**Background**

Builders of packing lines for food and drink warehouses need a robot arm that takes filled cartons off a conveyor and stacks them on pallets. People now do this by hand, two shifts a day. The control cabinet is bought separately.

The maker is a machine builder with a sand foundry and its own machining. It has no gear grinder, so ground gears go outside.

**Goals**

- Carry 180 kg, tool included, at 3.15 m from the turning axis.
- Build stacks 1.8 m high, pallet included, anywhere between 1.2 and 2.4 m from that axis.
- Turn through at least 320°, so that pallets can stand round the arm.
- Keep the load level at all times, also when power fails.
- Make 400 cycles an hour with a 90° swing each way.
- Lift a closed carton of 600 × 400 mm and 50 kg by its top face alone, and keep hold of it if air or power fails.

**Constraints**

- Volume: 600 a year. Works cost: €30,000 at most, without the cabinet.
- The fixed base, with its connectors, stands within 1.15 × 1.15 m on a concrete floor.
- Complete mass, with tool and anything under the base: 2.2 t at most, for the customers' lifting gear.
- Tool face to ISO 9409-1-160-6-M10, because customers own tools for it.
- Supply: 400 V three-phase, 3 kW on average, and air at 6 bar.
- Safety to ISO 10218-1: limited main axes must stop mechanically with full load at full speed, and a trapped person must be freed without drive power.
- The hall is dry and dusty. No oil may drip on the goods.

## Design

### What the load asks

Stacking needs four movements: turn, reach, height and the carton's heading. Tilt is never wanted.

With arms of 1,280 and 1,350 mm, held to 160° between them, shoulder to wrist is 2,590 mm. Adding 300 mm from turning axis to shoulder and 260 mm from wrist to tool axis gives 3,150 mm.

- **Shoulder at full stretch:** about 430 kg hangs from the elbow, at 1.26 m: 5.3 kN m. Lower arm and linkage bring it to an estimated 6,850 N m.
- **Upper arm:** an estimated 3,300 N m.
- **Wrist:** 180 × 9.81 × 0.26 = 459 N m, about 590 with its own weight.
- **Swing:** inertia is about 3,150 kg m². At 8,000 N m that gives 2.5 rad/s², so 90° takes 1.6 s.

### Keeping weight off the elbow

| Choice | Option | Result |
|---|---|---|
| Upper arm's drive | At the elbow | Motor and reducer, 111 kg, add 1,370 N m at the shoulder, which must then also hold the upper arm's 3,300. Less 550 for the linkage saved, that makes about 11,000, over the reducer's 7,000 |
| | **At the shoulder, by crank and link** | 6,850 N m; both drives alike |
| Level load | Driven wrist | One more motor, reducer and servo drive; level depends on control |
| | **Two levelling rods** | Level without power |
| Weight | Drives alone | 6,850 N m, 98% of the rating |
| | **Two spring cylinders** | About 600 N m moves to the other drive: 6,250 and 3,900 |

The cost aim decides the first two: three equal motors, two equal shoulder drives and gear covers, and no fifth servo.

### Torque and speed

| Axis | Needed | Available |
|---|---|---|
| Turn | 8,000 N m while starting | 4,800 rated, 12,250 peak; 149:1 |
| Lower arm | 6,250 N m held | 7,000 rated, 17,500 peak; 218:1 |
| Upper arm | 3,900 N m held | 7,000 rated, 17,500 peak; 218:1 |
| Tool | 180 kg of 600 × 400 mm is 7.8 kg m²; 650 N m brings the load alone to 300°/s in under 0.1 s | 650 rated, 1,900 peak; 81:1 |

The main motors give 38 N m. Holding 6,250 N m takes 6,250 / 218 / 0.85 = 34 N m. At 130°/s the shoulder motors run at 4,725 rpm, below their 5,000. Bought cycloidal reducers carry the four driven axes on their own bearings.

### A hollow waist

Cables rise through a 76 mm bore on the turning axis. A 24-tooth pinion meshing directly with the 96-tooth centre gear would put the motor 150 mm from the axis, where its body cuts into the frame's neck. An idler moves it out to 300 mm.

### Pull in the crank loop

At 160° the 400 mm crank works on a lever of only 400 × sin 160° = 137 mm. At 12,250 N m, the controller's limit, the link pulls 89 kN. It also has to bow round the shoulder housing, so this pull bends it to about 165 MPa. That calls for ductile iron. The first elbow bearing sees an estimated 215 kN against 390 kN static.

The levelling triangle's front leg is 440 mm at 35°. It never comes nearer than 15° to its rod's line, so the lever is 114 mm at least. At rest, with the load centred on the tool axis, the rod force is 590 / 0.114 = 5.2 kN at most.

### Stopping the swing

Two crush tubes fixed in the stop pin's path would each block 150 / 283 rad = 30°. With the 62 mm pin sleeve, only 285° would be left. So the tubes lie low in a track, and the pin passes over them and pushes a slider onto one or the other. This allows ±180°, with contact at 182°.

At the holes that start its first fold, a tube keeps 301 mm², which yields at 71 kN or more. The motor can push with 114 × 149 × 0.85 / 0.283 = 51 kN. In a crash the tube should fold at about 81 kN over 105 mm, 8.5 kJ, against 8.1 kJ in the loaded arm. An estimated 0.7 kJ in the spinning motor and gears, and 51 × 0.105 = 5.4 kJ from a drive that still pushes, make that 14.2 kJ: the tube is too weak. Polyurethane buffers end the two arm axes and the angle between the arms. They must still be sized: at 130°/s the 430 kg at the elbow alone bring 1.8 kJ, and the drives may push on.

### Pieces and processes

At 600 a year, patterns and cores pay and permanent moulds for pieces this large don't. Castings get 1.5° of draft, mostly 3 or 4 mm of machining stock, and core windows.

| Pieces | Material | Process |
|---|---|---|
| Base, frame, triangle | Grey iron | Sand cast, milled |
| Arms, crank, link, rods, bracket | Ductile iron | Sand cast, milled |
| Gear covers, wrist housing and lever | A356 | Sand cast, milled |
| Shafts, pins, studs | 42CrMo4 | Turned; bearing shafts ground |
| Six gears | 16MnCr5 | Turned, hobbed, hardened; flanks ground outside |
| Floor plate, gear pan, panels | S235 | Laser cut |
| Balancer springs | Spring steel | Coiled |
| Gripper plate and beams | 6061-T6 | Milled |

The shoulder mesh runs at 24 m/s, which is why the flanks are worth sending out. Aluminium at the wrist pays because each kilogram there costs the shoulder 12 N m.

### Holding a carton

Two foam-faced beams have 52 suction pockets of 14 cm². At −0.7 bar they hold 5.2 kN. A 50 kg carton weighs 0.5 kN and pulls sideways with 0.9 kN at the fastest swing; friction of 0.5 gives 2.3 kN. Valves shut uncovered pockets, and a non-return valve shuts the vacuum in if air or power fails. How long it lasts against leaks through card and foam isn't shown: the leakage must be measured, and a vacuum tank added if needed.

### Cables, assembly and service

The harness lies in a 1.5 m curl in the base, rises through the waist, crosses the shoulder in a loop and passes through the elbow shaft. An 8 mm hose goes with it.

Build order:

1. Reducer and stop go into the base; the frame is lowered on and bolted from below.
2. The waist goes on the floor plate and gets its motor.
3. Crank, then lower arm, each with its drive.
4. Upper arm, triangle and link.
5. Wrist, levelling rods and balancers.
6. Harness, panels and gripper.

Four sealed buttons behind the rear panel's guard release the brakes one by one. They live on the cabinet's 24 V, which a power cut takes away too. So each robot needs a 24 V battery pack of 2 Ah, which isn't in the model yet. It is to hang on its charger at the cell's gate and plug into the signal connector in place of the cabinet's cable. A brake draws 0.8 A, so the pack can hold one open for over an hour. An arm sinks when its brake opens, so it must be slung or propped first. The gripper comes off whole by four screws.

### Check against the brief

| Target | Verdict |
|---|---|
| 180 kg at 3.15 m | Not shown yet. At rest, an estimated 6,250 of 7,000 N m at full stretch, and about 6,350 with the lower arm at its lowest, leave only 9%: the moving parts must be weighed and the sum redone |
| 1.8 m stack | Met for cartons up to 0.2 m high: the foam reaches 2.0 m at the worst place, 1.2 m out. Taller ones can't pass over the top layer there and must come in from its open side |
| 320° turn | Met: 360° |
| Level load | Met, by linkage |
| 400 cycles an hour | To be tested; two swings leave 5.8 s of 9 |
| 50 kg carton, held on failure | To be tested |
| Tool face | Screws, pilot and dowel hole match, once the gripper's adapter and its long dowel are taken off. The rim is 212 mm across, and must be turned to the standard's 200 |
| Base in 1.15 m square | Met: 1,005 × 950 mm, before cable plugs |
| 2.2 t | Met: 1,880 kg |
| 400 V, 3 kW, 6 bar | Voltage and air met; power to be tested |
| ISO 10218-1 | Not met yet: the turn's stop must be strengthened as named below. Other stops provided, with buffers still to be sized, and a brake release that still lacks its battery pack for power cuts; all to be tested |
| Dusty hall, no dripping oil | Seals, boots, gaskets and drain plugs provided; to be tested |
| €30,000 | Not costed, which must be done before release; served by shared drives, passive levelling and sand castings |

Weak spots, all still open; the model below needs the changes and proofs named here before its release:

- The cable curl bends to about 81 mm radius at the end of the turn, where 125 is advised. Some other loops are tight too. They carry 400 V, and cracked insulation can give a shock: the harness must be relaid to the advised radii.
- The balancer springs reach about 800 MPa, so their wire is shot-peened SiCr. Its fatigue life at 250 to 610 MPa, the range of a pallet cycle, has to be worked out.
- The large castings may hold small shrinkage voids. Arms, crank and link hold up the load, so their first castings are X-rayed before the first delivery, and the feeding is mended where needed.
- The slider's guide plate will bend in a hard stop. It must keep the slider on its tube, so plate and screws have to be sized for that tipping force.
- The tubes' folding force and the carton's release time are hand calculations. 8.5 kJ against 14.2 is too little, so the tubes must take up more within the same fold, at about 135 kN instead of 81, proved by crush tests, and pin, track and guide plate must bear the higher force.

design.py (build123d, millimetres) builds the pieces and their assembly, and ends with product, the parts list, where each made piece names the folder of its shop programs. Part 1 of 5:

FILE: design.py
"""Four-axis palletizing robot, 180 kg at 3.15 m, on its floor plate, with a vacuum gripper.

Base and frame are built with X forward, Y left and Z up. The links are built with X along
them and Z along their pivots, toward the robot's right; w is a place along that direction.
"""
import math
from bisect import bisect
from collections import namedtuple
from functools import cache
from itertools import accumulate

from build123d import *


# ---------------------------------------------------------------- axes and pose
SHOULDER_X, SHOULDER_Z = 300, 815
LOWER_ARM, UPPER_ARM, CRANK = 1280, 1350, 400
WRIST_X, WRIST_DROP = 260, 250
FRONT_LEG, FRONT_LEG_ANGLE = 440, 35
REAR_LEG, REAR_LEG_ANGLE = 560, 159
A1, A2, A3, A4 = -5, -30, 7, 5  # A2 forward from upright, A3 down from level
RANGE_1, RANGE_2, RANGE_3, RANGE_4 = (-180, 180), (-42, 85), (-20, 120), (-300, 300)
ARM_ANGLE = (20, 160)  # the controller keeps the angle between the arms within this
OVERRUN = 1  # past the end of a range, where a buffer is met

# ---------------------------------------------------------------- shop sizes
DRAFT, STOCK, LEAD_IN = 1.5, 4, 1
PRESS, LIGHT_PRESS, SLIP = 0.02, 0.012, 0.04  # on the shaft: k6 and k5 under a bearing ring, g6 in a pilot
PUSH, N7 = 0.012, 0.03  # under the ring: a shaft (h6) where a cone slides up to its setting ring, and a housing's bore
PITCH = {3: 0.5, 4: 0.7, 5: 0.8, 6: 1, 8: 1.25, 10: 1.5, 12: 1.75, 16: 2, 20: 2.5, 24: 3}
CLEAR = {3: 3.4, 4: 4.5, 5: 5.5, 6: 6.6, 8: 9, 10: 11, 12: 13.5, 16: 17.5, 24: 26}
HEAD = {3: 5.5, 4: 7, 5: 8.5, 6: 10, 8: 13, 10: 16, 12: 18, 16: 24}
FINE = 1.5  # pitch of oil plugs and other fine threads
NUT_PITCH = {35: 1.5, 45: 1.5, 75: 2}  # DIN 981
PILOT_PLAY = 0.2  # on pilots over 250 across, and on the gripper's

# ---------------------------------------------------------------- bought units
Ring = namedtuple("Ring", "bore outer width")
ELBOW_BEARING, ELBOW_SEAL, ELBOW_NUT = Ring(110, 170, 38), Ring(130, 170, 10), Ring(75, 98, 13)
TRIANGLE_BEARING, TRIANGLE_SEAL = Ring(80, 125, 29), Ring(100, 125, 10)
WRIST_BEARING, WRIST_SEAL, WRIST_NUT = Ring(50, 80, 20), Ring(60, 80, 8), Ring(45, 65, 10)
ROD_BEARING, ROD_CLIP, ROD_NUT = Ring(40, 80, 28), Ring(72, 83.5, 2.5), Ring(35, 52, 8)
LINK_BEARING, LINK_CLIP = Ring(40, 68, 38), Ring(61, 71, 2.5)  # two rows of straight rollers keep the bowed link from rolling
TAIL_BEARING, TAIL_CLIP = Ring(40, 90, 38), Ring(81, 93.5, 3)  # self-aligning, so that the drive loop doesn't bind
IDLER_BEARING, IDLER_CLIP = Ring(25, 52, 20.6), Ring(46, 55, 2)
INPUT_BEARING, INPUT_CLIP, WHEEL_CLIP, PINION_BEARING = Ring(30, 62, 23.8), Ring(28.6, 37, 1.5), Ring(37.5, 48, 1.75), Ring(50, 80, 16)
EYE_BEARING, EYE_CLIP, EYE_BALL, ROD_BUSH = Ring(25, 42, 16), Ring(38, 44.5, 1.75), 20, Ring(20, 26, 20)
END_WASHER, LOCK_WASHER, WIDE_WASHER = Ring(13, 35, 5), Ring(6.4, 11, 0.7), Ring(6.4, 18, 1.6)
SEAT_STOCK = 9  # a side, in a roller bearing's seat as cast

Motor = namedtuple("Motor", "square flange length cap cap_length spigot pcd screw shaft shaft_length key end_screw plug")
MAIN_MOTOR = Motor(176, 20, 168, 124, 42, 114.3, 200, 12, 28, 46, (8, 7, 28), 12, 40)
WRIST_MOTOR = Motor(130, 14, 135, 96, 42, 110, 145, 8, 22, 45, (6, 6, 25), 6, 23)
SHAFT_COLLAR, PLUG_BOX, RESOLVER_PLUG, BRAKE_PLUG, PLUG_GAP = 7, 20, 17, 12, 14

Reducer = namedtuple("Reducer", "outer flange spigot front back carrier output rear hollow pcd screw count rings sump", defaults=(0,))
WAIST_REDUCER = Reducer(520, 28, 440, 30, 91, 390, 33, 103, 138, 485, 12, 24, (-7, -23), 11)
ARM_REDUCER = Reducer(395, 30, 340, 48, 60, 280, 54, 62, 52, 370, 12, 32, (-7, 52))
WRIST_REDUCER = Reducer(190, 24, 160, 25, 42, 144, 23, 49, 26, 175, 8, 12, (-7,))
WAIST_RATIO, ARM_RATIO, WRIST_RATIO = 37.34, 105, 81
MODULE, BACKLASH = 2.5, 0.1
PINION_TEETH, IDLER_TEETH, WHEEL_TEETH = 24, 60, 96  # at the waist
ARM_PINION_TEETH, ARM_WHEEL_TEETH = 39, 81

Buffer = namedtuple("Buffer", "length width height")  # polyurethane on a steel plate
LARGE_BUFFER, BUFFER, SLIM_BUFFER, BUFFER_PLATE = Buffer(100, 70, 40), Buffer(70, 70, 30), Buffer(70, 40, 30), 4


# ---------------------------------------------------------------- shaping helpers
def section(x, y0, y1, z0, z1, n, mid, slope):
    """The outline across X at x: y0 to y1 wide at height mid, z0 to z1 high; n 2 is an ellipse, 6 nearly square."""
    y, half, edges = (y0 + y1) / 2, (y1 - y0) / 2, []
    for high in (z1 - mid, z0 - mid):
        lean = min(slope * abs(high), 0.6 * half)
        turns = [k * math.pi / 400 for k in range(401)]
        rise = [abs(math.sin(t)) ** (2 / n) if 0 < k < 400 else 0 for k, t in enumerate(turns)]
        fine = [Vector(x, y + (half - lean * r) * math.copysign(abs(math.cos(t)) ** (2 / n), math.cos(t)), mid + high * r) for t, r in zip(turns, rise)]
        run = [0, *accumulate((b - a).length for a, b in zip(fine, fine[1:]))]
        spots = [(bisect(run, s := run[-1] * k / 12) - 1, s) for k in range(1, 12)]
        points = [fine[0], *(fine[i] + (fine[i + 1] - fine[i]) * ((s - run[i]) / (run[i + 1] - run[i])) for i, s in spots), fine[-1]]
        ways = [Vector(0, -lean, way * high).normalized() * (run[-1] / 12) for way in (1, -1)]
        edges.append(Edge.make_spline(points, ways, parameters=list(range(13)), scale=False))
    return Wire(edges)


def even(rows):
    """Rows at even steps, on curves that pass through the given ones and never overshoot them."""
    steps = [math.hypot(b[0] - a[0], max(abs(v - u) for u, v in zip(a[1:5], b[1:5]))) for a, b in zip(rows, rows[1:])]
    rates = [[(v - u) / h for u, v in zip(a, b)] for a, b, h in zip(rows, rows[1:], steps)]
    slopes = [rates[0], *([2 * p * q / (p + q) if p * q > 0 else 0 for p, q in zip(a, b)] for a, b in zip(rates, rates[1:])), rates[-1]]
    out, count = [], min(round(sum(steps) / 28), 40)
    for i in range(count):
        s, k = i * sum(steps) / (count - 1), 0
        while k < len(steps) - 1 and s > steps[k]:
            s, k = s - steps[k], k + 1
        t, h = s / steps[k], steps[k]
        out.append([(1 + 2 * t) * (1 - t) ** 2 * a + t * (1 - t) ** 2 * h * p + t * t * (3 - 2 * t) * b + t * t * (t - 1) * h * q
                    for a, b, p, q in zip(rows[k], rows[k + 1], slopes[k], slopes[k + 1])])
    return out


def body(rows, mid=0, wall=0, at=Plane.XY):
    """A smooth drafted solid along X through rows (x, y0, y1, z0, z1, n), parted at z = mid. With wall: the room inside."""
    rows = even(rows)
    near = [(rows[max(k - 1, 0)], rows[min(k + 1, len(rows) - 1)]) for k in range(len(rows))]
    steep = [[math.hypot(1, (b[i] - a[i]) / (b[0] - a[0])) for i in range(5)] for a, b in near]
    rows = [(r[0], *(r[i] + wall * s[i] * (1 if i % 2 else -1) for i in range(1, 5)), r[5]) for r, s in zip(rows, steep)]
    return Solid.make_loft([at * section(*r, mid, math.tan(math.radians(DRAFT)) * min(max(s[1:3]), 4)) for r, s in zip(rows, steep)])


def polar(r, angle, about=(0, 0)):
    return (about[0] + r * math.cos(math.radians(angle)), about[1] + r * math.sin(math.radians(angle)))


def circle_of(pcd, count, first=0, about=(0, 0)):
    return [polar(pcd / 2, first + 360 * k / count, about) for k in range(count)]


def corners(a, b, about=(0, 0)):
    return [(about[0] + i * a / 2, about[1] + k * b / 2) for i, k in ((1, 1), (-1, 1), (-1, -1), (1, -1))]


def belt(discs):
    """The face inside a belt laid anticlockwise round discs (x, y, r); a negative r is a hollow curve."""
    lines = []
    for (x0, y0, r0), (x1, y1, r1) in zip(discs, [*discs[1:], discs[0]]):
        out = math.degrees(math.atan2(y1 - y0, x1 - x0) - math.acos((r0 - r1) / math.hypot(x1 - x0, y1 - y0)))
        lines.append((polar(r0, out, (x0, y0)), polar(r1, out, (x1, y1))))
    edges = []
    for (a, b), (c, _) in zip(lines, [*lines[1:], lines[0]]):
        edges += [Edge.make_line(a, b), Edge.make_tangent_arc(b, Vector(b) - Vector(a), c)]
    return Face(Wire(edges))


def sector(r0, r1, angle, corner, past=0):
    """Part of a ring, on both sides of -X, with round corners. Its ends lie parallel to the radii at that angle, and so far past them."""
    ends = [(r, angle + math.degrees(math.asin(past / r))) for r in (r0, r1)]
    inner, outer = [Edge.make_three_point_arc(*(polar(r, 180 + k * way * a) for k in (-1, 0, 1))) for (r, a), way in zip(ends, (-1, 1))]
    face = Face(Wire([outer, Edge.make_line(outer @ 1, inner @ 0), inner, Edge.make_line(inner @ 1, outer @ 0)]))
    return face.fillet_2d(corner, face.vertices())


def grown(discs, by):
    return [(x, y, r + by) for x, y, r in discs]


def drafted(prism):
    return prism.draft(prism.faces().filter_by(Axis.Z, reverse=True), Plane.XY, DRAFT)


def slab(discs, z0, z1, parting=None, edge=0):
    """A cast plate from z0 to z1 with a face's or the belt's outline at the parting, drafted away from it, its rims rounded."""
    parting = z0 if parting is None else parting
    outline = discs if isinstance(discs, Face) else belt(discs) if len(discs) > 1 else Pos(*discs[0][:2]) * Face(Wire.make_circle(discs[0][2]))
    with BuildPart() as plate:
        for z in {z0, z1} - {parting}:
            rise = (0, 0, abs(z - parting))
            half = drafted(Solid.extrude(outline, rise)) if outline is discs else Solid.extrude_taper(outline, rise, DRAFT)
            add(Pos(0, 0, parting) * (half if z > parting else half.mirror(Plane.XY)))
            if edge:
                fillet(plate.faces().sort_by(Axis.Z)[-1 if z > parting else 0].edges(), edge)
    return plate.part


def cast_hole(discs, half, parting=0):
    """A hole that the two halves of the mould form: it is narrowest at the parting."""
    wide = grown(discs, half * math.tan(math.radians(DRAFT)))
    add([slab(wide, parting, parting + half, parting + half), slab(wide, parting - half, parting)], mode=Mode.SUBTRACT)


def rod(d, z0, z1, at=((0, 0),), on=Plane.XY, mode=Mode.ADD):
    """Round bosses of diameter d from z0 to z1."""
    add([on * Pos(x, y, min(z0, z1)) * Solid.make_cylinder(d / 2, abs(z1 - z0)) for x, y in at], mode=mode)


def bore(d, z0, z1, at=((0, 0),), on=Plane.XY):
    rod(d, z0, z1, at, on, Mode.SUBTRACT)


def block(x0, x1, y0, y1, z0, z1, mode=Mode.ADD):
    add(Pos(x0, y0, z0) * Solid.make_box(x1 - x0, y1 - y0, z1 - z0), mode=mode)


def turned(profile):
    """Revolves an outline of (diameter, z) points about Z."""
    with BuildSketch(Plane.XZ) as half:
        Polygon(*[(d / 2, z) for d, z in profile], align=None)
    revolve(half.sketch, Axis.Z)


def stepped(outside, inside=(), edge=LEAD_IN):
    """Outline of a turned piece from z = 0 up, by its steps (diameter, z where it ends); proud corners are chamfered, but for a groove's."""
    def run(steps):
        starts = [0, *(z for _, z in steps)]
        return [point for (d, z), start in zip(steps, starts) for point in ((d, start), (d, z))]
    points = run(outside) + run(inside or [(0, outside[-1][1])])[::-1]
    points = [b for a, b, c in zip([points[-1], *points], points, [*points[1:], points[0]]) if a[0] or b[0] or c[0]]
    grooves = {(d, z) for steps, sign in ((outside, 1), (inside, -1)) for p, q, r in zip(steps, steps[1:], steps[2:])
               if sign * q[0] < min(sign * p[0], sign * r[0]) for d, z in ((p[0], p[1]), (r[0], q[1]))}
    out = []
    for a, b, c in zip([points[-1], *points], points, [*points[1:], points[0]]):
        back, on = Vector((a[0] - b[0]) / 2, a[1] - b[1]), Vector((c[0] - b[0]) / 2, c[1] - b[1])
        size = min(edge, back.length / 2, on.length / 2)
        proud = b[0] and on.cross(back).Z > 0 and b not in grooves
        out += [(b[0] + 2 * size * v.X, b[1] + size * v.Y) for v in (back.normalized(), on.normalized())] if proud else [b]
    return [p for p, q in zip(out, [*out[1:], out[0]]) if math.dist(p, q) > 1e-6]


def flare(lead):
    """By how much a lead-in (length, angle to the axis) changes a diameter."""
    return 2 * lead[0] * math.tan(math.radians(lead[1]))


def tip(teeth):
    return MODULE * (teeth + 2)


def cut_teeth(teeth, z0, z1):
    """Cuts involute gaps of 20 degrees into a blank; a tooth stands on +X."""
    pitch_r, angle = MODULE * teeth / 2, math.radians(20)
    base, root, top = pitch_r * math.cos(angle), pitch_r - 1.25 * MODULE, pitch_r + 1.1 * MODULE

    def half(r):
        roll = math.acos(min(base / r, 1))
        return math.degrees((math.pi * MODULE / 2 - BACKLASH) / (2 * pitch_r) + math.tan(angle) - angle - math.tan(roll) + roll)
    radii, edges = (max(base, root), pitch_r, top), []
    for k in range(teeth):
        a = 360 * k / teeth
        rise, fall = [polar(r, a - half(r)) for r in radii], [polar(r, a + half(r)) for r in radii[::-1]]
        way = [fall[-1], polar(root, a + half(root)), polar(root, a + 360 / teeth - half(root)), polar(radii[0], a + 360 / teeth - half(root))]
        edges += [Edge.make_three_point_arc(*rise), Edge.make_line(rise[-1], fall[0]), Edge.make_three_point_arc(*fall)]
        edges += [Edge.make_line(p, q) for p, q in zip(way, way[1:]) if math.dist(p, q) > 1e-6]
    gaps = Face(Wire.make_circle(top + MODULE), [Wire(edges)])
    extrude(Pos(0, 0, z0) * gaps, z1 - z0, dir=(0, 0, 1), mode=Mode.SUBTRACT)


# ---------------------------------------------------------------- machined features
# Each lies on a plane whose normal points out of the metal, at points (x, y, z) of the piece.
Pad = namedtuple("Pad", "way at d high island", defaults=(12, 0))  # a faced circle, or a ring round a spigot
Flat = namedtuple("Flat", "way box")  # a faced rectangle: the box of metal that goes
Seat = namedtuple("Seat", "way at steps cast groove fit lead", defaults=(0, None, True, (LEAD_IN, 45)))  # steps (d, depth); groove (d, from, to); lead (depth, angle)
Holes = namedtuple("Holes", "way at d depth sink ream mouth", defaults=(None, False, 0))  # sink: counterbore (d, depth); mouth: countersink
Taps = namedtuple("Taps", "way at d depth drilled pitch", defaults=(None, None))
WAYS = {"+X": (1, 0, 0), "-X": (-1, 0, 0), "+Y": (0, 1, 0), "-Y": (0, -1, 0), "+Z": (0, 0, 1), "-Z": (0, 0, -1)}
ORIGIN = [(0, 0)]


def on(way, level, points=ORIGIN):
    """Points on the face that looks along way; each is given by its two other coordinates, in the order x, y, z."""
    k = "XYZ".index(way[1])
    return way, [(*p[:k], level, *p[k:]) for p in points]


def direction(way):
    """A way is an axis by its name, or a vector."""
    return WAYS.get(way, way)


def at_place(place, points=ORIGIN):
    """Points on a slanted face, which looks along the place's Z."""
    return tuple(Plane(place).z_dir), [tuple((place * Pos(p)).position) for p in points]


def facing(at, angle, z):
    """A place on an edge: its Z looks out toward the angle, and its X runs along the edge."""
    return Plane((*at, z), (*polar(1, angle - 90), 0), (*polar(1, angle), 0)).location


def tap_sizes(taps):
    """Pitch, core diameter and drilled depth of tapped holes."""
    pitch = taps.pitch or PITCH[taps.d]
    return pitch, taps.d - pitch, taps.drilled or taps.depth + 3 * pitch


def machine(cuts):
    """Cuts the features, one after the other, from the part that is being built."""
    for cut in cuts.values():
        if isinstance(cut, Flat):
            block(*cut.box, mode=Mode.SUBTRACT)
            continue
        if isinstance(cut, Pad):
            edge = [(cut.island, cut.high), (cut.d, cut.high), (cut.d, 0), (cut.island, 0)]
        else:
            if isinstance(cut, Seat):
                steps = list(cut.steps)
                if cut.groove:
                    steps = [(steps[0][0], cut.groove[1]), (cut.groove[0], cut.groove[2]), *steps]
            elif isinstance(cut, Taps):
                _, core, drilled = tap_sizes(cut)
                steps = [(cut.d, cut.depth)] + [(core, drilled)] * (drilled > cut.depth)
            else:
                steps = [cut.sink] * bool(cut.sink) + [(cut.d, cut.depth)]
            wall = [p for (d, deep), top in zip(steps, [0, *(s[1] for s in steps)]) for p in ((d, -top), (d, -deep))]
            if isinstance(cut, Seat) and cut.fit:
                wall[:1] = [(steps[0][0] + flare(cut.lead), 0), (steps[0][0], -cut.lead[0])]
            if isinstance(cut, Holes) and cut.mouth:
                wall[:1] = [(cut.mouth, 0), (cut.d, (cut.d - cut.mouth) / 2)]
            edge = [(0, 0), *wall, (0, -steps[-1][1])]
        tool = Solid.revolve(Face(Wire.make_polygon([(d / 2, 0, z) for d, z in edge])), 360, Axis.Z)
        add([place * tool for place in places(cut)], mode=Mode.SUBTRACT)


def places(cut, lift=0):
    """Where screws, pins and rings stand on a feature: Z points out of the metal."""
    return [Plane(p, z_dir=direction(cut.way)).location * Pos(0, 0, lift) for p in cut.at]


def cored(bearing):
    """Radius of a bearing's seat as cast."""
    return bearing.outer / 2 - SEAT_STOCK


def rod_seat(half, points, bearing=ROD_BEARING, clip=ROD_CLIP, w=0):
    """Seat of a sealed roller bearing in the middle of an eye, with a DIN 472 groove."""
    top = half - bearing.width / 2
    steps = [(bearing.outer - N7, top + bearing.width), (bearing.outer - 10, 2 * half)]
    return Seat(*on("+Z", w + half, points), steps, 2 * cored(bearing), (clip.outer, top - clip.width - 0.1, top))


def buffer_screws(size):
    return [(side * (size.length / 2 - 15), 0) for side in (1, -1)]


def buffer_taps(place, size):
    return Taps(*at_place(place, buffer_screws(size)), 6, 14)


def buffer_block(place, size, z0, z1, more=0):
    """Metal under a buffer, or the room over its seat."""
    return place * Pos(0, 0, z0) * Solid.extrude(belt([(*at, 4) for at in corners(size.length + more, size.width + more)]), (0, 0, z1 - z0))


def zero_hole(place):
    """Each axis has one on either side of its joint. At zero, the mastering gauge's two pins enter both"""
    return Holes(*at_place(place), 8, 12, ream=True)


def grease_way(way, at, depth):
    """Thread of a nipple, drilled on into the room between two taper roller bearings"""
    return Taps(way, [at], 6, 8, depth)


def bolt_ring(unit, turn=0):
    return circle_of(unit.pcd, unit.count, turn + 180 / unit.count * (unit != ARM_REDUCER))


def three_groups(pcd, first):
    """Carrier bolts stand in three groups, between the reducer's crankshafts."""
    return [polar(pcd / 2, first + 120 * k + a) for k in range(3) for a in (-27, -11, 11, 27)]


def motor_bolts(motor, about=(0, 0)):
    return circle_of(motor.pcd, 4, 45, about)


# ---------------------------------------------------------------- floor plate and base
PLATE_X, PLATE_Y, PLATE_T = 1000, 950, 25
ANCHORS, ANCHOR_D = corners(900, 850), 26
FOOT_BOLTS, FOOT_T = corners(630, 570), 37
GUIDE_PINS, GUIDE_PIN = [(345, -205), (-225, 318)], 20
FLOOR_PLATE_CUTS = {
    "base bolts": Taps(*on("+Z", PLATE_T, FOOT_BOLTS), 24, PLATE_T, PLATE_T),
    "guide pins": Holes(*on("+Z", PLATE_T, GUIDE_PINS), GUIDE_PIN, PLATE_T, ream=True),
}


def floor_plate_outline():
    with BuildSketch() as outline:
        RectangleRounded(PLATE_X, PLATE_Y, 6)
        with Locations(*ANCHORS):
            Circle(ANCHOR_D / 2, mode=Mode.SUBTRACT)
    return outline.sketch


def make_floor_plate():
    with BuildPart() as plate:
        extrude(floor_plate_outline(), PLATE_T)
        machine(FLOOR_PLATE_CUTS)
    return plate.part


DRUM_R, DRUM_H, RIM_R, BASE_H, BASE_WALL = 338, 212, 324, 298, 40
WAIST_SEAT, BASE_DECK = 205, 165
DRAIN_D, DRAIN_Z, DRAIN_Y = 8.5, -15, -333  # the waist's oil leaves from the sump between its reducer's lower bearing and seal, between two O-rings
ZERO_ANGLE = -42
PANEL_X, PANEL_Z, PANEL_W, PANEL_H = -470, 116, 330, 204
OPENING_W, OPENING_H = 280, 156
SERVICE_AT, SERVICE_W, WINDOW = (59, 0), 212, (160, 152, 6)  # the boards' cover, over a window in the connector plate
PLATE_SCREWS, SERVICE_SCREWS = ([(x, y) for x in row for y in (-90, 90)] for row in ((-153, -94), [SERVICE_AT[0] + 94 * k for k in (-1, 0, 1)]))
PANEL_SCREWS = PLATE_SCREWS + SERVICE_SCREWS
LINTEL_X, BASE_EARTH = -320, (100, 180)  # inside the connector box
POST_D, BASE_POST = 26, (-215, 35, 100)  # cast posts carry the harness clamps
# Axis 1 ends at 182 degrees: a cushioned pin under the frame pushes a slider along a track round the axis, squarely from either side, onto a crush tube.
# The tube bears the drive's peak, 44 kN. In a crash it folds at 81 kN (108 at first) over 105, and takes the loaded arm's 8.1 kJ; tube and sleeve are then renewed.
# That puts at most 220 MPa of pressure on the pin's socket and 70 MPa of bending on the track's wall
STOP_AT, STOP_SPIGOT, STOP_Z, SLIDER_SWING = (255, 0), (70, 64), 279, 13
CRUSH_LENGTH, CRUSH_W, CRUSH_H, CRUSH_WALL, CRUSH_CORNER = 150, 50, 30, 3, 6  # EN 10219
CRUSH_R, CRUSH_ANGLE, CRUSH_SCREW = 283, 41, (55, 0)
CRUSH_TUBES = [Rot(0, 0, side * CRUSH_ANGLE) * Pos(-CRUSH_R, 0) * Rot(0, 0, -90 * side) for side in (1, -1)]  # X runs from nose to foot
TRACK_R, TRACK_Z, TRACK_FLOOR, SLIDER_PLAY = 328, 246, 22, 0.5
BUTTRESS_R, BUTTRESS_ANGLE, BUTTRESS_Z = 366, 67, TRACK_Z + CRUSH_H + SLIDER_PLAY
GUIDE_SCREWS = [polar(TRACK_R + 15, 180 + 15 * (k - 1.5)) for k in range(4)]
BASE_CUTS = {
    "underside": Flat("-Z", (-490, 390, -360, 360, -9, 0)),
    "bolt holes": Holes(*on("-Z", 0, FOOT_BOLTS), CLEAR[24], FOOT_T + 4),
    "guide pins": Holes(*on("-Z", 0, GUIDE_PINS), GUIDE_PIN + SLIP, 24, ream=True),
    "post screws": Taps("-Z", [BASE_POST], 6, 14),
    "bolt seats": Pad(*on("+Z", FOOT_T, FOOT_BOLTS), 50, 6),
    "reducer face": Pad(*on("+Z", WAIST_SEAT), WAIST_REDUCER.outer + 8, STOCK + 1, WAIST_REDUCER.spigot - 30),
    "reducer bore": Seat(*on("+Z", WAIST_SEAT), [(WAIST_REDUCER.spigot, WAIST_SEAT - BASE_DECK + 1)], cast=WAIST_REDUCER.spigot - 12),
    "reducer bolts": Taps(*on("+Z", WAIST_SEAT, bolt_ring(WAIST_REDUCER)), 12, 26),
    "crush tube screws": Taps(*on("+Z", TRACK_Z, [tuple((tube * Pos(CRUSH_SCREW)).position)[:2] for tube in CRUSH_TUBES]), 6, 16),
    "guide screws": Taps(*on("+Z", BUTTRESS_Z, GUIDE_SCREWS), 6, 14),
    "drain plug": Taps(*on("-Y", DRAIN_Y, [(0, WAIST_SEAT + DRAIN_Z)]), 16, 14, pitch=FINE),
    "drain": Holes(*on("-Y", DRAIN_Y, [(0, WAIST_SEAT + DRAIN_Z)]), DRAIN_D, 2 - DRAIN_Y - WAIST_REDUCER.spigot / 2),
    "zero hole": zero_hole(facing(polar(337, ZERO_ANGLE), ZERO_ANGLE, 245)),
    "earth screw": Taps(*on("-X", LINTEL_X, [BASE_EARTH]), 6, 12),
    "panel face": Flat("-X", (PANEL_X - STOCK, PANEL_X, -185, 185, -STOCK, 240)),
    "panel screws": Taps(*on("-X", PANEL_X, [(-a, PANEL_Z + b) for a, b in PANEL_SCREWS]), 6, 14),
}


def stop_track(stock=0):
    """Open toward the reducer, whose spigot guides the slider on that side; the crush tubes stand against its ends."""
    return sector(WAIST_REDUCER.outer / 2 - 8, TRACK_R - stock, CRUSH_ANGLE, 10.5, CRUSH_LENGTH / 2 - stock)


@cache
def base_outside():
    with BuildPart() as base:
        add(slab([(x, y, 110) for x, y in corners(540, 480)], -STOCK, FOOT_T + 3, edge=10))
        add(slab([(0, 0, DRUM_R)], -STOCK, DRUM_H, edge=12))
        add(slab([(0, 0, RIM_R)], -STOCK, BASE_H, edge=8))
        add(slab([(x, y, 10) for x, y in corners(220, 335, (PANEL_X + 112, 0))], -STOCK, 232, edge=3))  # connector box
        block(PANEL_X - 20, PANEL_X - STOCK, -200, 200, -10, 240, Mode.SUBTRACT)
        add(slab([(*polar(318, ZERO_ANGLE + a), 26) for a in (-5, 5)], -STOCK, 268, edge=8))  # zero-mark lug
        add(slab([(*polar(318, a), 22) for a in (12, 28)], -STOCK, 244, edge=6))
        add(slab([(*polar(326, a), 22) for a in (55, 59)], -STOCK, 192, edge=6))  # upright rib
        add(slab([(0, 0, 292)], WAIST_SEAT - 3, BASE_H + 1, BASE_H + 1, edge=10), mode=Mode.SUBTRACT)
        add(slab([(0, 0, WAIST_REDUCER.outer / 2 + 12)], WAIST_SEAT - 12, WAIST_SEAT + STOCK))
        add(slab(sector(270, BUTTRESS_R, BUTTRESS_ANGLE + 3, 10), BUTTRESS_Z - STOCK, BASE_H + 1, BASE_H + 1, 3), mode=Mode.SUBTRACT)
        add(slab(sector(WAIST_REDUCER.outer / 2, BUTTRESS_R, BUTTRESS_ANGLE, 20, -STOCK), -STOCK, BUTTRESS_Z + STOCK))
        add(slab(stop_track(STOCK - 1), TRACK_Z + STOCK, BASE_H, BASE_H, 3), mode=Mode.SUBTRACT)
    return base.part


@cache
def base_core():
    with BuildPart() as core:
        with BuildSketch(Plane.YZ.offset(PANEL_X - 30)):
            with Locations((0, PANEL_Z)):
                RectangleRounded(OPENING_W, OPENING_H, 14)
        extrude(amount=255)
        block(LINTEL_X, 0, -OPENING_W, OPENING_W, BASE_DECK - 2, BASE_H, Mode.SUBTRACT)
        add(slab(sector(282, BUTTRESS_R - 32, BUTTRESS_ANGLE, 16, -30), -STOCK, TRACK_Z - TRACK_FLOOR, edge=6))  # hollow under the stop's track
        block(LINTEL_X - 10, LINTEL_X + 25, -BASE_EARTH[0], BASE_EARTH[0], PANEL_Z, PANEL_Z + OPENING_H / 2)
        for y in (-BASE_EARTH[0], BASE_EARTH[0]):
            block(LINTEL_X, -240, y - 11, y + 11, BASE_DECK - 2, BASE_H, Mode.SUBTRACT)  # ribs; one takes the earth screw
        add(slab([(0, 0, DRUM_R - BASE_WALL)], -STOCK, BASE_DECK, edge=12))
        add(slab([(0, 0, WAIST_REDUCER.spigot / 2 - 4)], BASE_DECK - 5, WAIST_SEAT + 30))
        bore(POST_D, BASE_POST[2], BASE_DECK + 1, [BASE_POST[:2]])
    return core.part


def make_base():
    with BuildPart() as base:
        add(base_outside())
        add(base_core(), mode=Mode.SUBTRACT)
        extrude(Pos(0, 0, BUTTRESS_Z) * sector(250, BUTTRESS_R, BUTTRESS_ANGLE, 10), 2 * STOCK, dir=(0, 0, 1), mode=Mode.SUBTRACT)
        extrude(Pos(0, 0, TRACK_Z) * stop_track(), BASE_H - TRACK_Z, dir=(0, 0, 1), mode=Mode.SUBTRACT)
        machine(BASE_CUTS)
    return base.part


# ---------------------------------------------------------------- turning frame
SIDE = Plane((SHOULDER_X, 0, SHOULDER_Z), (1, 0, 0), (0, -1, 0))  # the links' plane, about axis 2
UPRIGHT = Plane((0, 0, 0), (0, 0, 1), (0, 1, 0))
PAN_T = 12
FRAME_Z = WAIST_SEAT + WAIST_REDUCER.rear + PAN_T
LEFT_CHEEK, RIGHT_CHEEK, CHEEK_T, CHEEK_R = -144, 85, 46, 205  # outer faces, in w
FRAME_PARTING, FRAME_WALL = 30, 24
FRAME_ROWS = [  # z, rear, front, right, left, fullness
    (FRAME_Z + 3, -320, 320, -320, 320, 2), (390, -320, 326, -320, 320, 2), (435, -304, 346, -305, 305, 2.05),
    (475, -190, 380, -262, 250, 2.25), (535, -50, 430, -200, 200, 2.7), (620, 35, 480, -130, 168, 3.4),
    (720, 88, 500, -92, 148, 4.6), (SHOULDER_Z, 106, 494, -80, 139, 6)]
WAIST_MOTOR_ANGLE, WAIST_MOTOR_Z, PEDESTAL_R = 107.5, 545, 130
IDLER_AT = polar(MODULE * (WHEEL_TEETH + IDLER_TEETH) / 2, WAIST_MOTOR_ANGLE)
WAIST_MOTOR_AT = polar(MODULE * (IDLER_TEETH + PINION_TEETH) / 2, WAIST_MOTOR_ANGLE, IDLER_AT)
GEAR_Z, GEAR_WIDTH, GEAR_ROOF = FRAME_Z + 14, 24, FRAME_Z + 44
TUBE_D, TUBE_FLANGE, TUBE_Z, TUBE_SCREWS = 90, 128, GEAR_ROOF + 12, circle_of(112, 4, 45)
WAIST_BOLTS = three_groups(295, WAIST_MOTOR_ANGLE + 60)
WAIST_DOWELS = circle_of(295, 3, WAIST_MOTOR_ANGLE - 60)[:2]
PAN_SCREWS = [polar(r, WAIST_MOTOR_ANGLE + a, at) for at, r, angles in ((IDLER_AT, 98, (-70, -40, 40, 70)), (WAIST_MOTOR_AT, 60, (-55, 0, 55))) for a in angles]
PAN_OUTLINE, FRAME_GATE = [(0, 0, 180), (*IDLER_AT, 114), (*WAIST_MOTOR_AT, 74)], (200, FRAME_PARTING)
BRACKET_X, BRACKET_Z, LEVEL_W = -125, 455, 270
BRACKET_BOLTS, BRACKET_DOWELS = corners(180, 80), [(-90, 0), (90, 0)]  # about the bracket's foot
FRAME_WINDOWS, FRAME_POSTS = [(260, 500, 36), (305, 505, 42)], [(125, -28, 452), (-110, 30, 455)]  # for the harness
FRAME_PLUGS = [(WAIST_MOTOR_AT[1], z) for z in (FRAME_Z + 24, 490)]
# Six buffers end axes 2 and 3 and the angle between the arms, each both ways. The loaded arm's weight presses one with 7 MPa at most.
# Two stand on the frame; two on horns of the lower arm and the crank meet anvils under the hubs; two lie on the lower arm's back
FORWARD_STOP = SIDE.location * Rot(0, 0, 90 - RANGE_2[1] - OVERRUN) * facing((230, -180 - LARGE_BUFFER.height), 90, 0)
RAISED_STOP = SIDE.location * Rot(0, 0, OVERRUN - RANGE_3[0]) * facing((-362, -111 - BUFFER.height), 90, -15)
ARM_ANVIL, CRANK_ANVIL, ANVIL_W = -60, -75, -47  # their faces' angles about the shoulder, and the plane between them
LUG_AT = (128, 202)
FORK_ROOM = (-330, -165)  # where the crank's fork dips into the neck
MOTOR_OFFSET = MODULE * (ARM_PINION_TEETH + ARM_WHEEL_TEETH) / 2
LEFT_MOTOR_ANGLE, RIGHT_MOTOR_ANGLE = 5, 214


def cheek_cuts(side, way, w, motor_angle):
    round_axis = lambda points: on(way, -w, [(SHOULDER_X + x, SHOULDER_Z + z) for x, z in points])
    return {
        f"{side} cheek face": Pad(*round_axis(ORIGIN), 2 * CHEEK_R + 6, STOCK + 1, ARM_REDUCER.spigot - 26),
        f"{side} reducer bore": Seat(*round_axis(ORIGIN), [(ARM_REDUCER.spigot, CHEEK_T + 2)], cast=ARM_REDUCER.spigot - 16),
        f"{side} reducer bolts": Taps(*round_axis(bolt_ring(ARM_REDUCER, motor_angle)), 12, 28),
        f"{side} zero hole": zero_hole(SIDE.location * facing((CHEEK_R, 0), 0, w - math.copysign(CHEEK_T - 10, w))),
    }


FRAME_CUTS = {
    "underside": Flat("-Z", (-330, 330, -330, 425, FRAME_Z - 7, FRAME_Z)),
    "gear faces": Pad(*on("-Z", GEAR_ROOF, [IDLER_AT, WAIST_MOTOR_AT]), 88, 3),
    "tube seat": Seat(*on("-Z", GEAR_ROOF - 3), [(TUBE_FLANGE + 4, TUBE_Z - GEAR_ROOF + 3)], cast=80, fit=False),
    "tube bore": Seat(*on("-Z", TUBE_Z), [(TUBE_D, 26)], cast=80),
    "pinion bearing": Seat(*on("-Z", GEAR_ROOF, [WAIST_MOTOR_AT]), [(PINION_BEARING.outer, 36)], cast=72, fit=False),  # H7: the outer ring floats, and comes out with the motor
    "idler pin": Seat(*on("-Z", GEAR_ROOF, [IDLER_AT]), [(32, 16)]),
    "idler screw": Taps(*on("-Z", GEAR_ROOF + 16, [IDLER_AT]), 12, 24),
    "tube screws": Taps(*on("-Z", TUBE_Z, TUBE_SCREWS), 6, 11),
    "carrier bolts": Taps(*on("-Z", FRAME_Z, WAIST_BOLTS), 16, 36),
    "carrier dowels": Holes(*on("-Z", FRAME_Z, WAIST_DOWELS), 16, 22, ream=True),
    "stop pin": Seat(*on("-Z", FRAME_Z, [STOP_AT]), [STOP_SPIGOT], cast=STOP_SPIGOT[0] - 2 * STOCK),
    "stop pin floor": Pad(*on("-Z", FRAME_Z + STOP_SPIGOT[1], [STOP_AT]), 36, STOCK),
    "stop screw": Taps(*on("-Z", FRAME_Z + STOP_SPIGOT[1], [STOP_AT]), 12, 22),
    "pan screws": Taps(*on("-Z", FRAME_Z, PAN_SCREWS), 6, 16),
    "motor face": Pad(*on("+Z", WAIST_MOTOR_Z, [WAIST_MOTOR_AT]), 2 * PEDESTAL_R, STOCK + 1),
    "motor spigot": Seat(*on("+Z", WAIST_MOTOR_Z, [WAIST_MOTOR_AT]), [(MAIN_MOTOR.spigot, 10)], cast=96),
    "motor screws": Taps(*on("+Z", WAIST_MOTOR_Z, motor_bolts(MAIN_MOTOR, WAIST_MOTOR_AT)), 12, 24),
    "bracket face": Pad(*on("+Z", BRACKET_Z, [(BRACKET_X + x, -LEVEL_W) for x in (-81, -27, 27, 81)]), 140, STOCK + 1),
    "bracket bolts": Taps(*on("+Z", BRACKET_Z, [(BRACKET_X + x, y - LEVEL_W) for x, y in BRACKET_BOLTS]), 16, 32),
    "bracket dowels": Holes(*on("+Z", BRACKET_Z, [(BRACKET_X + x, y - LEVEL_W) for x, y in BRACKET_DOWELS]), 10, 16, ream=True),
    "oil plugs": Taps(*on("-X", WAIST_MOTOR_AT[0] - PEDESTAL_R, FRAME_PLUGS), 16, 20, 94, FINE),
    "post screws": Taps("+Z", FRAME_POSTS, 6, 14),
    "forward buffer": buffer_taps(FORWARD_STOP, LARGE_BUFFER),
    "raised buffer": buffer_taps(RAISED_STOP, BUFFER),
    "zero hole": zero_hole(facing(polar(310, ZERO_ANGLE), ZERO_ANGLE, FRAME_Z + 18)),
    **cheek_cuts("left", "+Y", LEFT_CHEEK, LEFT_MOTOR_ANGLE),
    **cheek_cuts("right", "-Y", RIGHT_CHEEK, RIGHT_MOTOR_ANGLE),
}


@cache
def frame_trunk():
    """Deck, neck and shoulder barrel, relieved on both sides for the gear covers."""
    with BuildPart() as trunk:
        add(body(FRAME_ROWS, FRAME_PARTING, at=UPRIGHT))
        for angle, w0, w1, mouth in ((LEFT_MOTOR_ANGLE, -260, LEFT_CHEEK + 2, -260), (RIGHT_MOTOR_ANGLE, RIGHT_CHEEK - 2, 200, 200)):
            add(SIDE * slab([(0, 0, CHEEK_R + 16), (*polar(MOTOR_OFFSET, angle), 172)], w0, w1, mouth, 6), mode=Mode.SUBTRACT)
        add(SIDE * slab([(0, 0, CHEEK_R)], LEFT_CHEEK - STOCK, RIGHT_CHEEK + STOCK, -FRAME_PARTING))
    return trunk.part


def bracket_pad(inset=0):
    return slab([(x, y, 24 - inset) for x, y in corners(186, 76, (BRACKET_X, -LEVEL_W))], BRACKET_Z - 44 + inset, BRACKET_Z + STOCK, BRACKET_Z + STOCK, 16)


@cache
def frame_outside():
    with BuildPart() as frame:
        add(frame_trunk())
        add(slab([(*WAIST_MOTOR_AT, PEDESTAL_R)], FRAME_Z + 2, WAIST_MOTOR_Z + STOCK, edge=12))
        add([slab(land, FRAME_Z - STOCK, FRAME_Z + 4, FRAME_Z + 4) for land in (grown(PAN_OUTLINE, 2), [(*FRAME_GATE, 30), (*STOP_AT, 52)])])
        add(slab([(BRACKET_X + x, -LEVEL_W, 80) for x in (-81, 81)], BRACKET_Z - 3, BRACKET_Z + 90, BRACKET_Z + 90, 6), mode=Mode.SUBTRACT)
        add(bracket_pad())
        add(SIDE * slab([(50, -320, 24), (288, -222, 14), (288, -200, 14), (110, -200, 14)], ANVIL_W + 1, 44, -FRAME_PARTING, 6))  # nose
        add(SIDE * slab([(*polar(135, 62), 62), (LUG_AT[0] + 12, LUG_AT[1] + 6, 24), (LUG_AT[0] - 30, LUG_AT[1] + 6, 24)], LEFT_CHEEK + 4, -FRAME_PARTING, -FRAME_PARTING, 6))  # lifting lug
    return frame.part


@cache
def frame_core():
    """The room inside, the slot between the cheeks, the rough reducer bores and the cable windows."""
    inner = (LEFT_CHEEK + CHEEK_T, RIGHT_CHEEK - CHEEK_T, -FRAME_PARTING)
    with BuildPart() as core:
        add(body([(FRAME_Z + 26, *FRAME_ROWS[0][1:]), *FRAME_ROWS[1:6], (690, 120, 450, -55, 115, 3.6)], FRAME_PARTING, FRAME_WALL, UPRIGHT))
        add(slab([(*WAIST_MOTOR_AT, PEDESTAL_R - FRAME_WALL)], FRAME_Z + 28, WAIST_MOTOR_Z - 34, edge=10))
        for metal in (slab([(0, 0, 172)], FRAME_Z, TUBE_Z + 22, edge=16), slab([(*IDLER_AT, 112), (*WAIST_MOTOR_AT, 76)], FRAME_Z, GEAR_ROOF + 20, edge=6), bracket_pad(1),
                      slab([(BRACKET_X + x, -LEVEL_W, 96) for x in (-81, 81)], BRACKET_Z - 20, BRACKET_Z + 90),
                      SIDE * slab([(*FORK_ROOM, 128)], -114, 84), slab([(*STOP_AT, 64), (STOP_AT[0] + 70, 0, 76)], FRAME_Z, FRAME_Z + STOP_SPIGOT[1] + 36, edge=12),
                      SIDE * slab([(0, 0, CHEEK_R + 36)], -260, inner[0] - 3), SIDE * slab([(0, 0, CHEEK_R + 36), (*polar(MOTOR_OFFSET, RIGHT_MOTOR_ANGLE), 194)], inner[1] + 3, 200, 200)):
            add(metal, mode=Mode.SUBTRACT)
        bore(134, FRAME_Z, WAIST_MOTOR_Z, [WAIST_MOTOR_AT])
        bore(54, FRAME_Z, GEAR_ROOF + 54, [IDLER_AT])
        bore(32, WAIST_MOTOR_AT[0] - PEDESTAL_R, WAIST_MOTOR_AT[0], FRAME_PLUGS, Plane.YZ)
        add(SIDE * slab([(330, -140, 40), (250, 290, 30), (-250, 290, 30), (-330, -195, 40)], *inner, edge=6))
        add(SIDE * slab([(*FORK_ROOM, 110)], inner[0] + 2, 70, -FRAME_PARTING, 6))
        add(SIDE * slab([(0, 0, 245)], inner[0] + 2, ANVIL_W + 3, ANVIL_W + 3))  # the horns' ways
        add(SIDE * slab([(112, -190, 6), (140, -255, 6), (178, -190, 6)], ANVIL_W + 4, inner[1] + 6, -FRAME_PARTING), mode=Mode.SUBTRACT)
        add(SIDE * Rot(0, 0, ARM_ANVIL) * slab([(190, -6, 6), (190, -110, 6), (255, -110, 8), (278, -60, 8), (284, -6, 6)], ANVIL_W - 2, inner[1] - 1, -5))
        add(SIDE * Rot(0, 0, CRANK_ANVIL) * slab([(180, -6, 6), (174, -70, 6), (232, -70, 8), (238, -6, 6)], inner[0] - 6, ANVIL_W - 1), mode=Mode.SUBTRACT)
        add([SIDE * slab([disc], LEFT_CHEEK - 60, w, -FRAME_PARTING) for disc, w in (((0, 0, ARM_REDUCER.spigot / 2 - 3), RIGHT_CHEEK + 60), ((*LUG_AT, 16), -FRAME_PARTING))])
        add([Plane.XZ * slab([window], *span, -FRAME_PARTING) for window, span in zip(FRAME_WINDOWS, ((-270, -FRAME_PARTING), (-FRAME_PARTING, 270)))])
        add(Plane.XZ * slab([(-150, 450, 24), (-85, 470, 24), (-95, 570, 24), (-165, 550, 24)], -100, 30, -FRAME_PARTING, 16))
        for x, y, z in FRAME_POSTS:
            bore(POST_D, FRAME_Z, z, [(x, y)])
        add(buffer_block(RAISED_STOP, BUFFER, -24, 0, 10), mode=Mode.SUBTRACT)
        add([buffer_block(RAISED_STOP, BUFFER, 0, 50, 4), buffer_block(FORWARD_STOP, LARGE_BUFFER, 0, 50, 24)])
    return core.part


def gear_core():
    """The waist's gear chamber, the well of its pinion, and the stop pin's socket."""
    with BuildPart() as core:
        add([slab([disc], FRAME_Z - 10, GEAR_ROOF - 2, edge=3) for disc in ((0, 0, 132), (*IDLER_AT, 86), (*WAIST_MOTOR_AT, 48))])
        add(slab([(*WAIST_MOTOR_AT, 50)], GEAR_ROOF + 42, WAIST_MOTOR_Z + 30, WAIST_MOTOR_Z + 30))
        add(Pos(*WAIST_MOTOR_AT, GEAR_ROOF + 20) * Solid.make_cone(36, 45, 22))  # leads the pinion's bearing into its seat
        rod(72, FRAME_Z, GEAR_ROOF + 40, [WAIST_MOTOR_AT])
        rod(82, FRAME_Z, TUBE_Z + 30)
        rod(STOP_SPIGOT[0] - 2 * STOCK, FRAME_Z - 10, FRAME_Z + STOP_SPIGOT[1] - STOCK, [STOP_AT])
    return core.part


def frame_cores():
    return [frame_core(), gear_core()]


def make_frame():
    with BuildPart() as frame:
        add(frame_outside())
        add(frame_cores(), mode=Mode.SUBTRACT)
        machine(FRAME_CUTS)
    return frame.part


# ---------------------------------------------------------------- gear cover of axes 2 and 3
COVER_FOOT, COVER_R, COVER_FLANGE, COVER_ROOF, COVER_PAD, COLLAR_H = ARM_REDUCER.flange, 202, 52, 114, 129, 154  # from the cheek
MOTOR_AT = (MOTOR_OFFSET, 0)
COVER_SCREWS = bolt_ring(ARM_REDUCER)[2::4]  # these pass through the reducer's flange; its own bolts lie under the cover
CASE_BOLTS = [at for at in bolt_ring(ARM_REDUCER) if at not in COVER_SCREWS]
COVER_PLUGS = circle_of(288, 2, 78)  # on either side of the robot one is at the bottom, and one at the top
COVER_CLAMP, PINION_ROOM = (-105, 0), 107
INPUT_BEARING_Z, KEEPERS = 96, circle_of(76, 3, 60)
MOTOR_BOSS_R, MOTOR_BOSS_Z = 16, 94  # bosses under the roof keep the motor's screw holes blind, with a floor of 9
GEAR_COVER_CUTS = {
    "joint face": Flat("-Z", (-210, 320, -210, 210, COVER_FOOT - STOCK, COVER_FOOT)),
    "pilot": Seat(*on("-Z", COVER_FOOT), [(ARM_REDUCER.spigot, ARM_REDUCER.back + 2 - COVER_FOOT)], cast=322),
    "bolt pockets": Pad(*on("-Z", COVER_FOOT + 13, CASE_BOLTS), 20, 13),
    "bearing face": Pad(*on("-Z", INPUT_BEARING_Z), 104, STOCK),
    "input bearing": Seat(*on("-Z", INPUT_BEARING_Z), [(INPUT_BEARING.outer, INPUT_BEARING.width), (52, 29)]),
    "keeper screws": Taps(*on("-Z", INPUT_BEARING_Z, KEEPERS), 6, 16),
    "motor face": Pad(*on("+Z", COVER_PAD, [MOTOR_AT]), 240, STOCK + 3),
    "motor spigot": Seat(*on("+Z", COVER_PAD, [MOTOR_AT]), [(MAIN_MOTOR.spigot, 8), (PINION_ROOM, 68)]),
    "motor screws": Taps(*on("+Z", COVER_PAD, motor_bolts(MAIN_MOTOR, MOTOR_AT)), 12, 23, 26),
    "cover screws": Pad(*on("+Z", COVER_FLANGE, COVER_SCREWS), 20, COLLAR_H - COVER_FLANGE + 1),
    "screw holes": Holes(*on("-Z", COVER_FOOT, COVER_SCREWS), CLEAR[12], COVER_FLANGE - COVER_FOOT + 4),
    "plug seats": Pad(*on("+Z", COVER_PAD + 2, [*COVER_PLUGS, COVER_CLAMP]), 26, 8),
    "oil plugs": Taps(*on("+Z", COVER_PAD + 2, COVER_PLUGS), 16, 16, 26, FINE),
    "clamp screw": Taps(*on("+Z", COVER_PAD + 2, [COVER_CLAMP]), 6, 11),
}


def gear_cover_outside():
    foot = COVER_FOOT - STOCK
    with BuildPart() as cover:
        add(slab([(0, 0, COVER_R)], foot, COVER_FLANGE + 2, edge=4))
        add(slab([(0, 0, 183)], foot, COVER_PAD + 3, edge=42))
        add([slab([(*at, 20)], foot, COVER_PAD + 4, edge=3) for at in COVER_PLUGS])
        add(slab([(*MOTOR_AT, 158)], foot, COLLAR_H, edge=20))
        add(slab([(*MOTOR_AT, 128)], COVER_PAD + STOCK, COLLAR_H + 1, COLLAR_H + 1, 4), mode=Mode.SUBTRACT)
    return cover.part


def gear_cover_cores():
    foot = COVER_FOOT - STOCK - 1
    bosses = [slab([(*at, MOTOR_BOSS_R)], MOTOR_BOSS_Z, COVER_ROOF + 1, COVER_ROOF + 1, 4) for at in motor_bolts(MAIN_MOTOR, MOTOR_AT)]
    with BuildPart() as chamber:
        add(slab([(0, 0, 163)], foot, COVER_ROOF, edge=16))
        add(slab([(0, 0, 49)], INPUT_BEARING_Z - 3, COVER_ROOF + 1, COVER_ROOF + 1), mode=Mode.SUBTRACT)
        add(bosses, mode=Mode.SUBTRACT)
    with BuildPart() as lightening:
        add(slab([(*MOTOR_AT, 144)], foot, COVER_PAD - 27, edge=4))
        bore(2 * COVER_R + 2, 0, COVER_PAD)
        bore(PINION_ROOM + 20, 0, COVER_PAD, [MOTOR_AT])
        add(bosses, mode=Mode.SUBTRACT)
    return [chamber.part, lightening.part]


def make_gear_cover():
    with BuildPart() as cover:
        add(gear_cover_outside())
        add(gear_cover_cores(), mode=Mode.SUBTRACT)
        machine(GEAR_COVER_CUTS)
    return cover.part


# ---------------------------------------------------------------- lower arm and crank
ARM_FACE, CRANK_FACE = RIGHT_CHEEK - ARM_REDUCER.output, LEFT_CHEEK + ARM_REDUCER.output
ARM_INNER, PILOT = -44, 3
ARM_BOLTS = three_groups(236, 0)
ELBOW = [(LOWER_ARM, 0)]
ELBOW_W0, ELBOW_W1, ELBOW_R, SEAL_ROOM = 100, 220, 106, 12
ELBOW_SEAT = [(ELBOW_BEARING.outer - N7, SEAL_ROOM + ELBOW_BEARING.width)]
ELBOW_CORE = 146
ACROSS = Plane((0, 0, 0), (1, 0, 0), (0, -1, 0))
LOWER_ROWS = [  # along, left w, right w, rear, front, fullness
    (60, -40, 27, -144, 160, 5), (130, -40, 27, -133, 172, 5), (175, -40, 28, -116, 178, 5), (210, -39, 40, -103, 180, 5), (260, -33, 100, -84, 180, 5),
    (330, -20, 172, -60, 174, 5), (440, 2, 200, -46, 160, 5), (600, 36, 204, -72, 136, 5), (800, 76, 208, -120, 112, 5),
    (1000, 88, 214, -146, 110, 5), (1160, 98, 216, -130, 116, 5), (LOWER_ARM, 106, 214, -98, 98, 5)]
LOWER_WALL, HUB_R = 19, 173
LOWER_CLAMPS, LOWER_EARTH = [(500, -28, 200), (900, -28, 208)], (1010, 40, 211)
HORN = Rot(0, 0, ARM_ANVIL - (90 - RANGE_2[0] + OVERRUN))

BACKWARD_STOP = HORN * facing((242, -BUFFER.height), 90, -5)
FOLDED_STOP, STRETCHED_STOP = facing((420, 51), 90, 39), facing((47, 200), 90, -5)  # met by the crank's fork and by the link's rib
LOWER_ARM_CUTS = {
    "hub face": Pad(*on("+Z", ARM_FACE + PILOT), 350, 8, 96),
    "reducer pilot": Seat(*on("+Z", ARM_FACE + PILOT), [(ARM_REDUCER.carrier, PILOT)], cast=104),
    "reducer bolts": Taps(*on("+Z", ARM_FACE, ARM_BOLTS), 16, 36),
    "right elbow face": Pad(*on("+Z", ELBOW_W1, ELBOW), 220, 8, ELBOW_CORE - 10),
    "right elbow seat": Seat(*on("+Z", ELBOW_W1, ELBOW), [*ELBOW_SEAT, (ELBOW_CORE + 8, 72)], cast=ELBOW_CORE - 6),
    "clamp seats": Pad("+Z", LOWER_CLAMPS, 26, 8),
    "clamp screws": Taps("+Z", LOWER_CLAMPS, 6, 22, 22),
    "earth seat": Pad("+Z", [LOWER_EARTH], 44, 8),
    "earth screw": Taps("+Z", [LOWER_EARTH], 6, 22, 22),
    "inner hub face": Pad(*on("-Z", ARM_INNER), 350, 8, 96),
    "left elbow face": Pad(*on("-Z", ELBOW_W0, ELBOW), 220, 8, ELBOW_CORE - 10),
    "left elbow seat": Seat(*on("-Z", ELBOW_W0, ELBOW), ELBOW_SEAT, cast=ELBOW_CORE - 6),
    "nipple": grease_way("+X", (LOWER_ARM + ELBOW_R, 0, (ELBOW_W0 + ELBOW_W1) / 2), 32),
    "backward buffer": buffer_taps(BACKWARD_STOP, BUFFER),
    "stretched buffer": buffer_taps(STRETCHED_STOP, BUFFER),
    "folded buffer": buffer_taps(FOLDED_STOP, SLIM_BUFFER),
    "zero hole": zero_hole(facing((0, -HUB_R), -90, 15)),
}


def drum(d, z0, z1, edge=6):
    """A round boss that lies in the parting y = 0: its ends slope away from it, for draft."""
    rise = d / 2 * math.tan(math.radians(DRAFT))
    with BuildPart() as boss:
        rod(d, z0 - rise - 1, z1 + rise + 1)
        fillet(boss.edges().filter_by(GeomType.CIRCLE), edge + rise)
        with BuildSketch(Plane.YZ):
            Polygon((0, z0 - rise), (d, z0 + rise), (d, z1 - rise), (0, z1 + rise), (-d, z1 - rise), (-d, z0 + rise), align=None)
        extrude(amount=d, both=True, mode=Mode.INTERSECT)
    return boss.part


@cache
def lower_arm_outside():
    with BuildPart() as arm:
        add(body(LOWER_ROWS, at=ACROSS))
        add(drum(2 * HUB_R, ARM_INNER - 1.4, ARM_FACE + PILOT + 2))
        add(Pos(LOWER_ARM, 0) * drum(2 * ELBOW_R, ELBOW_W0 - 3, ELBOW_W1 + 3))
        add([Pos(745, 0) * drum(56, 48, 78), Pos(335, 0) * drum(40, -30, 0)])  # bosses for the user's equipment
        extrude(HORN * Pos(0, 0, -41) * belt([(120, -BUFFER.height - 8, 8), (120, -118, 8), (271, -BUFFER.height - 16, 8), (271, -BUFFER.height - 8, 8)]), 72, dir=(0, 0, 1))
        for place, size, deep in ((STRETCHED_STOP, BUFFER, 70), (FOLDED_STOP, SLIM_BUFFER, 16)):
            add(place * slab([(*at, 6) for at in corners(size.length - 10, size.width - 10)], -deep, 0))
    return arm.part


@cache
def lower_arm_cores():
    with BuildPart() as core:
        add(body([(200, -40, 34, -106, 180, 5), (275, -31, 108, -78, 178, 5), (345, -17, 174, -56, 172, 5), *LOWER_ROWS[6:11], (1265, 105, 214, -102, 100, 5)], wall=LOWER_WALL, at=ACROSS))
        bore(2 * ELBOW_R - 4, ELBOW_W0, ELBOW_W1, ELBOW)
        for x0, x1, r, w0, w1 in ((1000, 1060, 62, 30, 130), (385, 415, 34, 150, 260), (660, 760, 36, 160, 270)):  # core windows
            extrude(Pos(0, 0, w0) * belt([(x0, 0, r), (x1, 0, r)]), w1 - w0)
    hub = slab([(0, 0, 136)], ARM_INNER - 20, -16, edge=8) + drum(106, ARM_INNER - 16, ARM_FACE + 50)  # dished only where the carrier backs it
    return [core.part, hub, Pos(LOWER_ARM, 0) * drum(ELBOW_CORE, ELBOW_W0 - 50, ELBOW_W1 + 50)]


def make_lower_arm():
    with BuildPart() as arm:
        add(lower_arm_outside())
        add(lower_arm_cores(), mode=Mode.SUBTRACT)
        machine(LOWER_ARM_CUTS)
    return arm.part


LINK_W, FORK, FORK_SLOT, EYE = -15, 75, 33, 30  # the drive loop's plane; half widths of fork, slot and eye
FORK_BORE, FORK_FLANGE, FORK_SCREWS = 50, 86, circle_of(70, 4, 45)
CRANK_PIN = (-CRANK, 0)
CRANK_STUD = polar(90, 150, CRANK_PIN)
STUD_SPIGOT = (32, 16)


def fork_cuts(w, at):
    return {
        "left fork face": Pad(*on("-Z", w - FORK, [at]), 104, 8),
        "right fork face": Pad(*on("+Z", w + FORK, [at]), 104, 8),
        "right pin bore": Seat(*on("+Z", w + FORK, [at]), [(FORK_BORE, FORK - FORK_SLOT + 2)]),
        "left pin bore": Seat(*on("-Z", w - FORK, [at]), [(FORK_BORE, FORK - FORK_SLOT + 2)]),
        "pin screws": Taps(*on("-Z", w - FORK, [(at[0] + x, at[1] + y) for x, y in FORK_SCREWS]), 6, 15),
    }


def stud_cuts(w, at):
    cuts = {}
    for side, way, sign in (("left", "-Z", -1), ("right", "+Z", 1)):
        cuts[f"{side} stud face"] = Pad(*on(way, w + sign * FORK, [at]), 72, 8)
        cuts[f"{side} stud seat"] = Seat(*on(way, w + sign * FORK, [at]), [STUD_SPIGOT])
        cuts[f"{side} stud screw"] = Taps(*on(way, w + sign * (FORK - STUD_SPIGOT[1]), [at]), 12, 20)
    return cuts


CRANK_INNER, CRANK_R = LINK_W - FORK_SLOT, 154
CRANK_HORN = Rot(0, 0, CRANK_ANVIL + RANGE_3[1] + OVERRUN)
LOWERED_STOP = CRANK_HORN * facing((200, SLIM_BUFFER.height), -90, -69)
HORN_SEAT = [tuple((CRANK_HORN * Pos(x, SLIM_BUFFER.height - 10)).position)[:2] for x in (250, 164)]  # way of a 20 mm cutter
CRANK_CUTS = {
    "hub face": Pad(*on("-Z", CRANK_FACE - PILOT), 2 * CRANK_R, 6),
    "reducer pilot": Seat(*on("-Z", CRANK_FACE - PILOT), [(ARM_REDUCER.carrier, PILOT)]),
    "reducer bolts": Taps(*on("-Z", CRANK_FACE, ARM_BOLTS), 16, 26, 30),
    "lowered buffer": buffer_taps(LOWERED_STOP, SLIM_BUFFER),
    "zero hole": zero_hole(facing((CRANK_R, 0), 0, -70)),
    **fork_cuts(LINK_W, CRANK_PIN), **stud_cuts(LINK_W, CRANK_STUD),
}
CRANK_PARTING = CRANK_INNER - 14


@cache
def crank_outside():
    head = [(-CRANK + 2, 0, 53), (*CRANK_STUD, 38), (-CRANK, -50, 62), (-CRANK + 75, -66, 44)]
    with BuildPart() as crank:
        add(slab([(0, 0, CRANK_R), (-250, 235, -170), (-CRANK + 10, 0, 50), (-CRANK + 10, -50, 56)], CRANK_FACE + 1, CRANK_INNER, CRANK_PARTING, 6))
        add(slab(head, LINK_W - FORK + 2, LINK_W + FORK - 2, CRANK_PARTING, 6))
        add([slab([(*at, r)], LINK_W - FORK - 3, LINK_W + FORK + 3, CRANK_PARTING) for at, r in ((CRANK_PIN, 46), (CRANK_STUD, 29))])
        add(slab([(0, 0, CRANK_R - 6.5)], CRANK_FACE - PILOT - STOCK, CRANK_PARTING, CRANK_PARTING))
        add(CRANK_HORN * slab([(110, 35, 8), (228, 35, 8), (226, 46, 8), (100, 100, 8)], CRANK_FACE + 0.5, CRANK_INNER - 0.5, CRANK_PARTING))
        cast_hole([(0, 0, 24)], 45, CRANK_PARTING)
    return crank.part


def crank_core():
    return slab([(x, y, 20) for x, y in corners(270, 160, (-CRANK, 34))], LINK_W - FORK_SLOT + 0.5, LINK_W + FORK_SLOT, LINK_W, 4)


def make_crank():
    with BuildPart() as crank:
        add(crank_outside())
        add(crank_core(), mode=Mode.SUBTRACT)
        machine(CRANK_CUTS)
        extrude(belt([(*at, 10) for at in HORN_SEAT]), -CRANK_FACE, dir=(0, 0, -1), mode=Mode.SUBTRACT)
    return crank.part


# ---------------------------------------------------------------- parallel link: bowed to pass the shoulder, open to the front
LINK_ROWS = [  # along, front, rear, left, right, fullness
    (0, -42, 46, -26, 26, 5), (80, -12, 76, -27, 27, 5), (150, 14, 106, -30, 30, 5), (270, 60, 155, -70, 70, 7), (420, 90, 193, -73, 73, 8),
    (640, 96, 208, -73, 73, 8), (860, 70, 180, -73, 73, 8), (1080, 20, 124, -73, 73, 8), (LOWER_ARM, -44, 48, -70, 70, 7)]
LINK_STUD, EYE_R, LINK_WALL, LINK_RIBS = (640, 168), 55, 18, [(425, 36), (640, 36)]
LINK_BOSSES = [(740, 144), (890, 118), (1040, 82)]
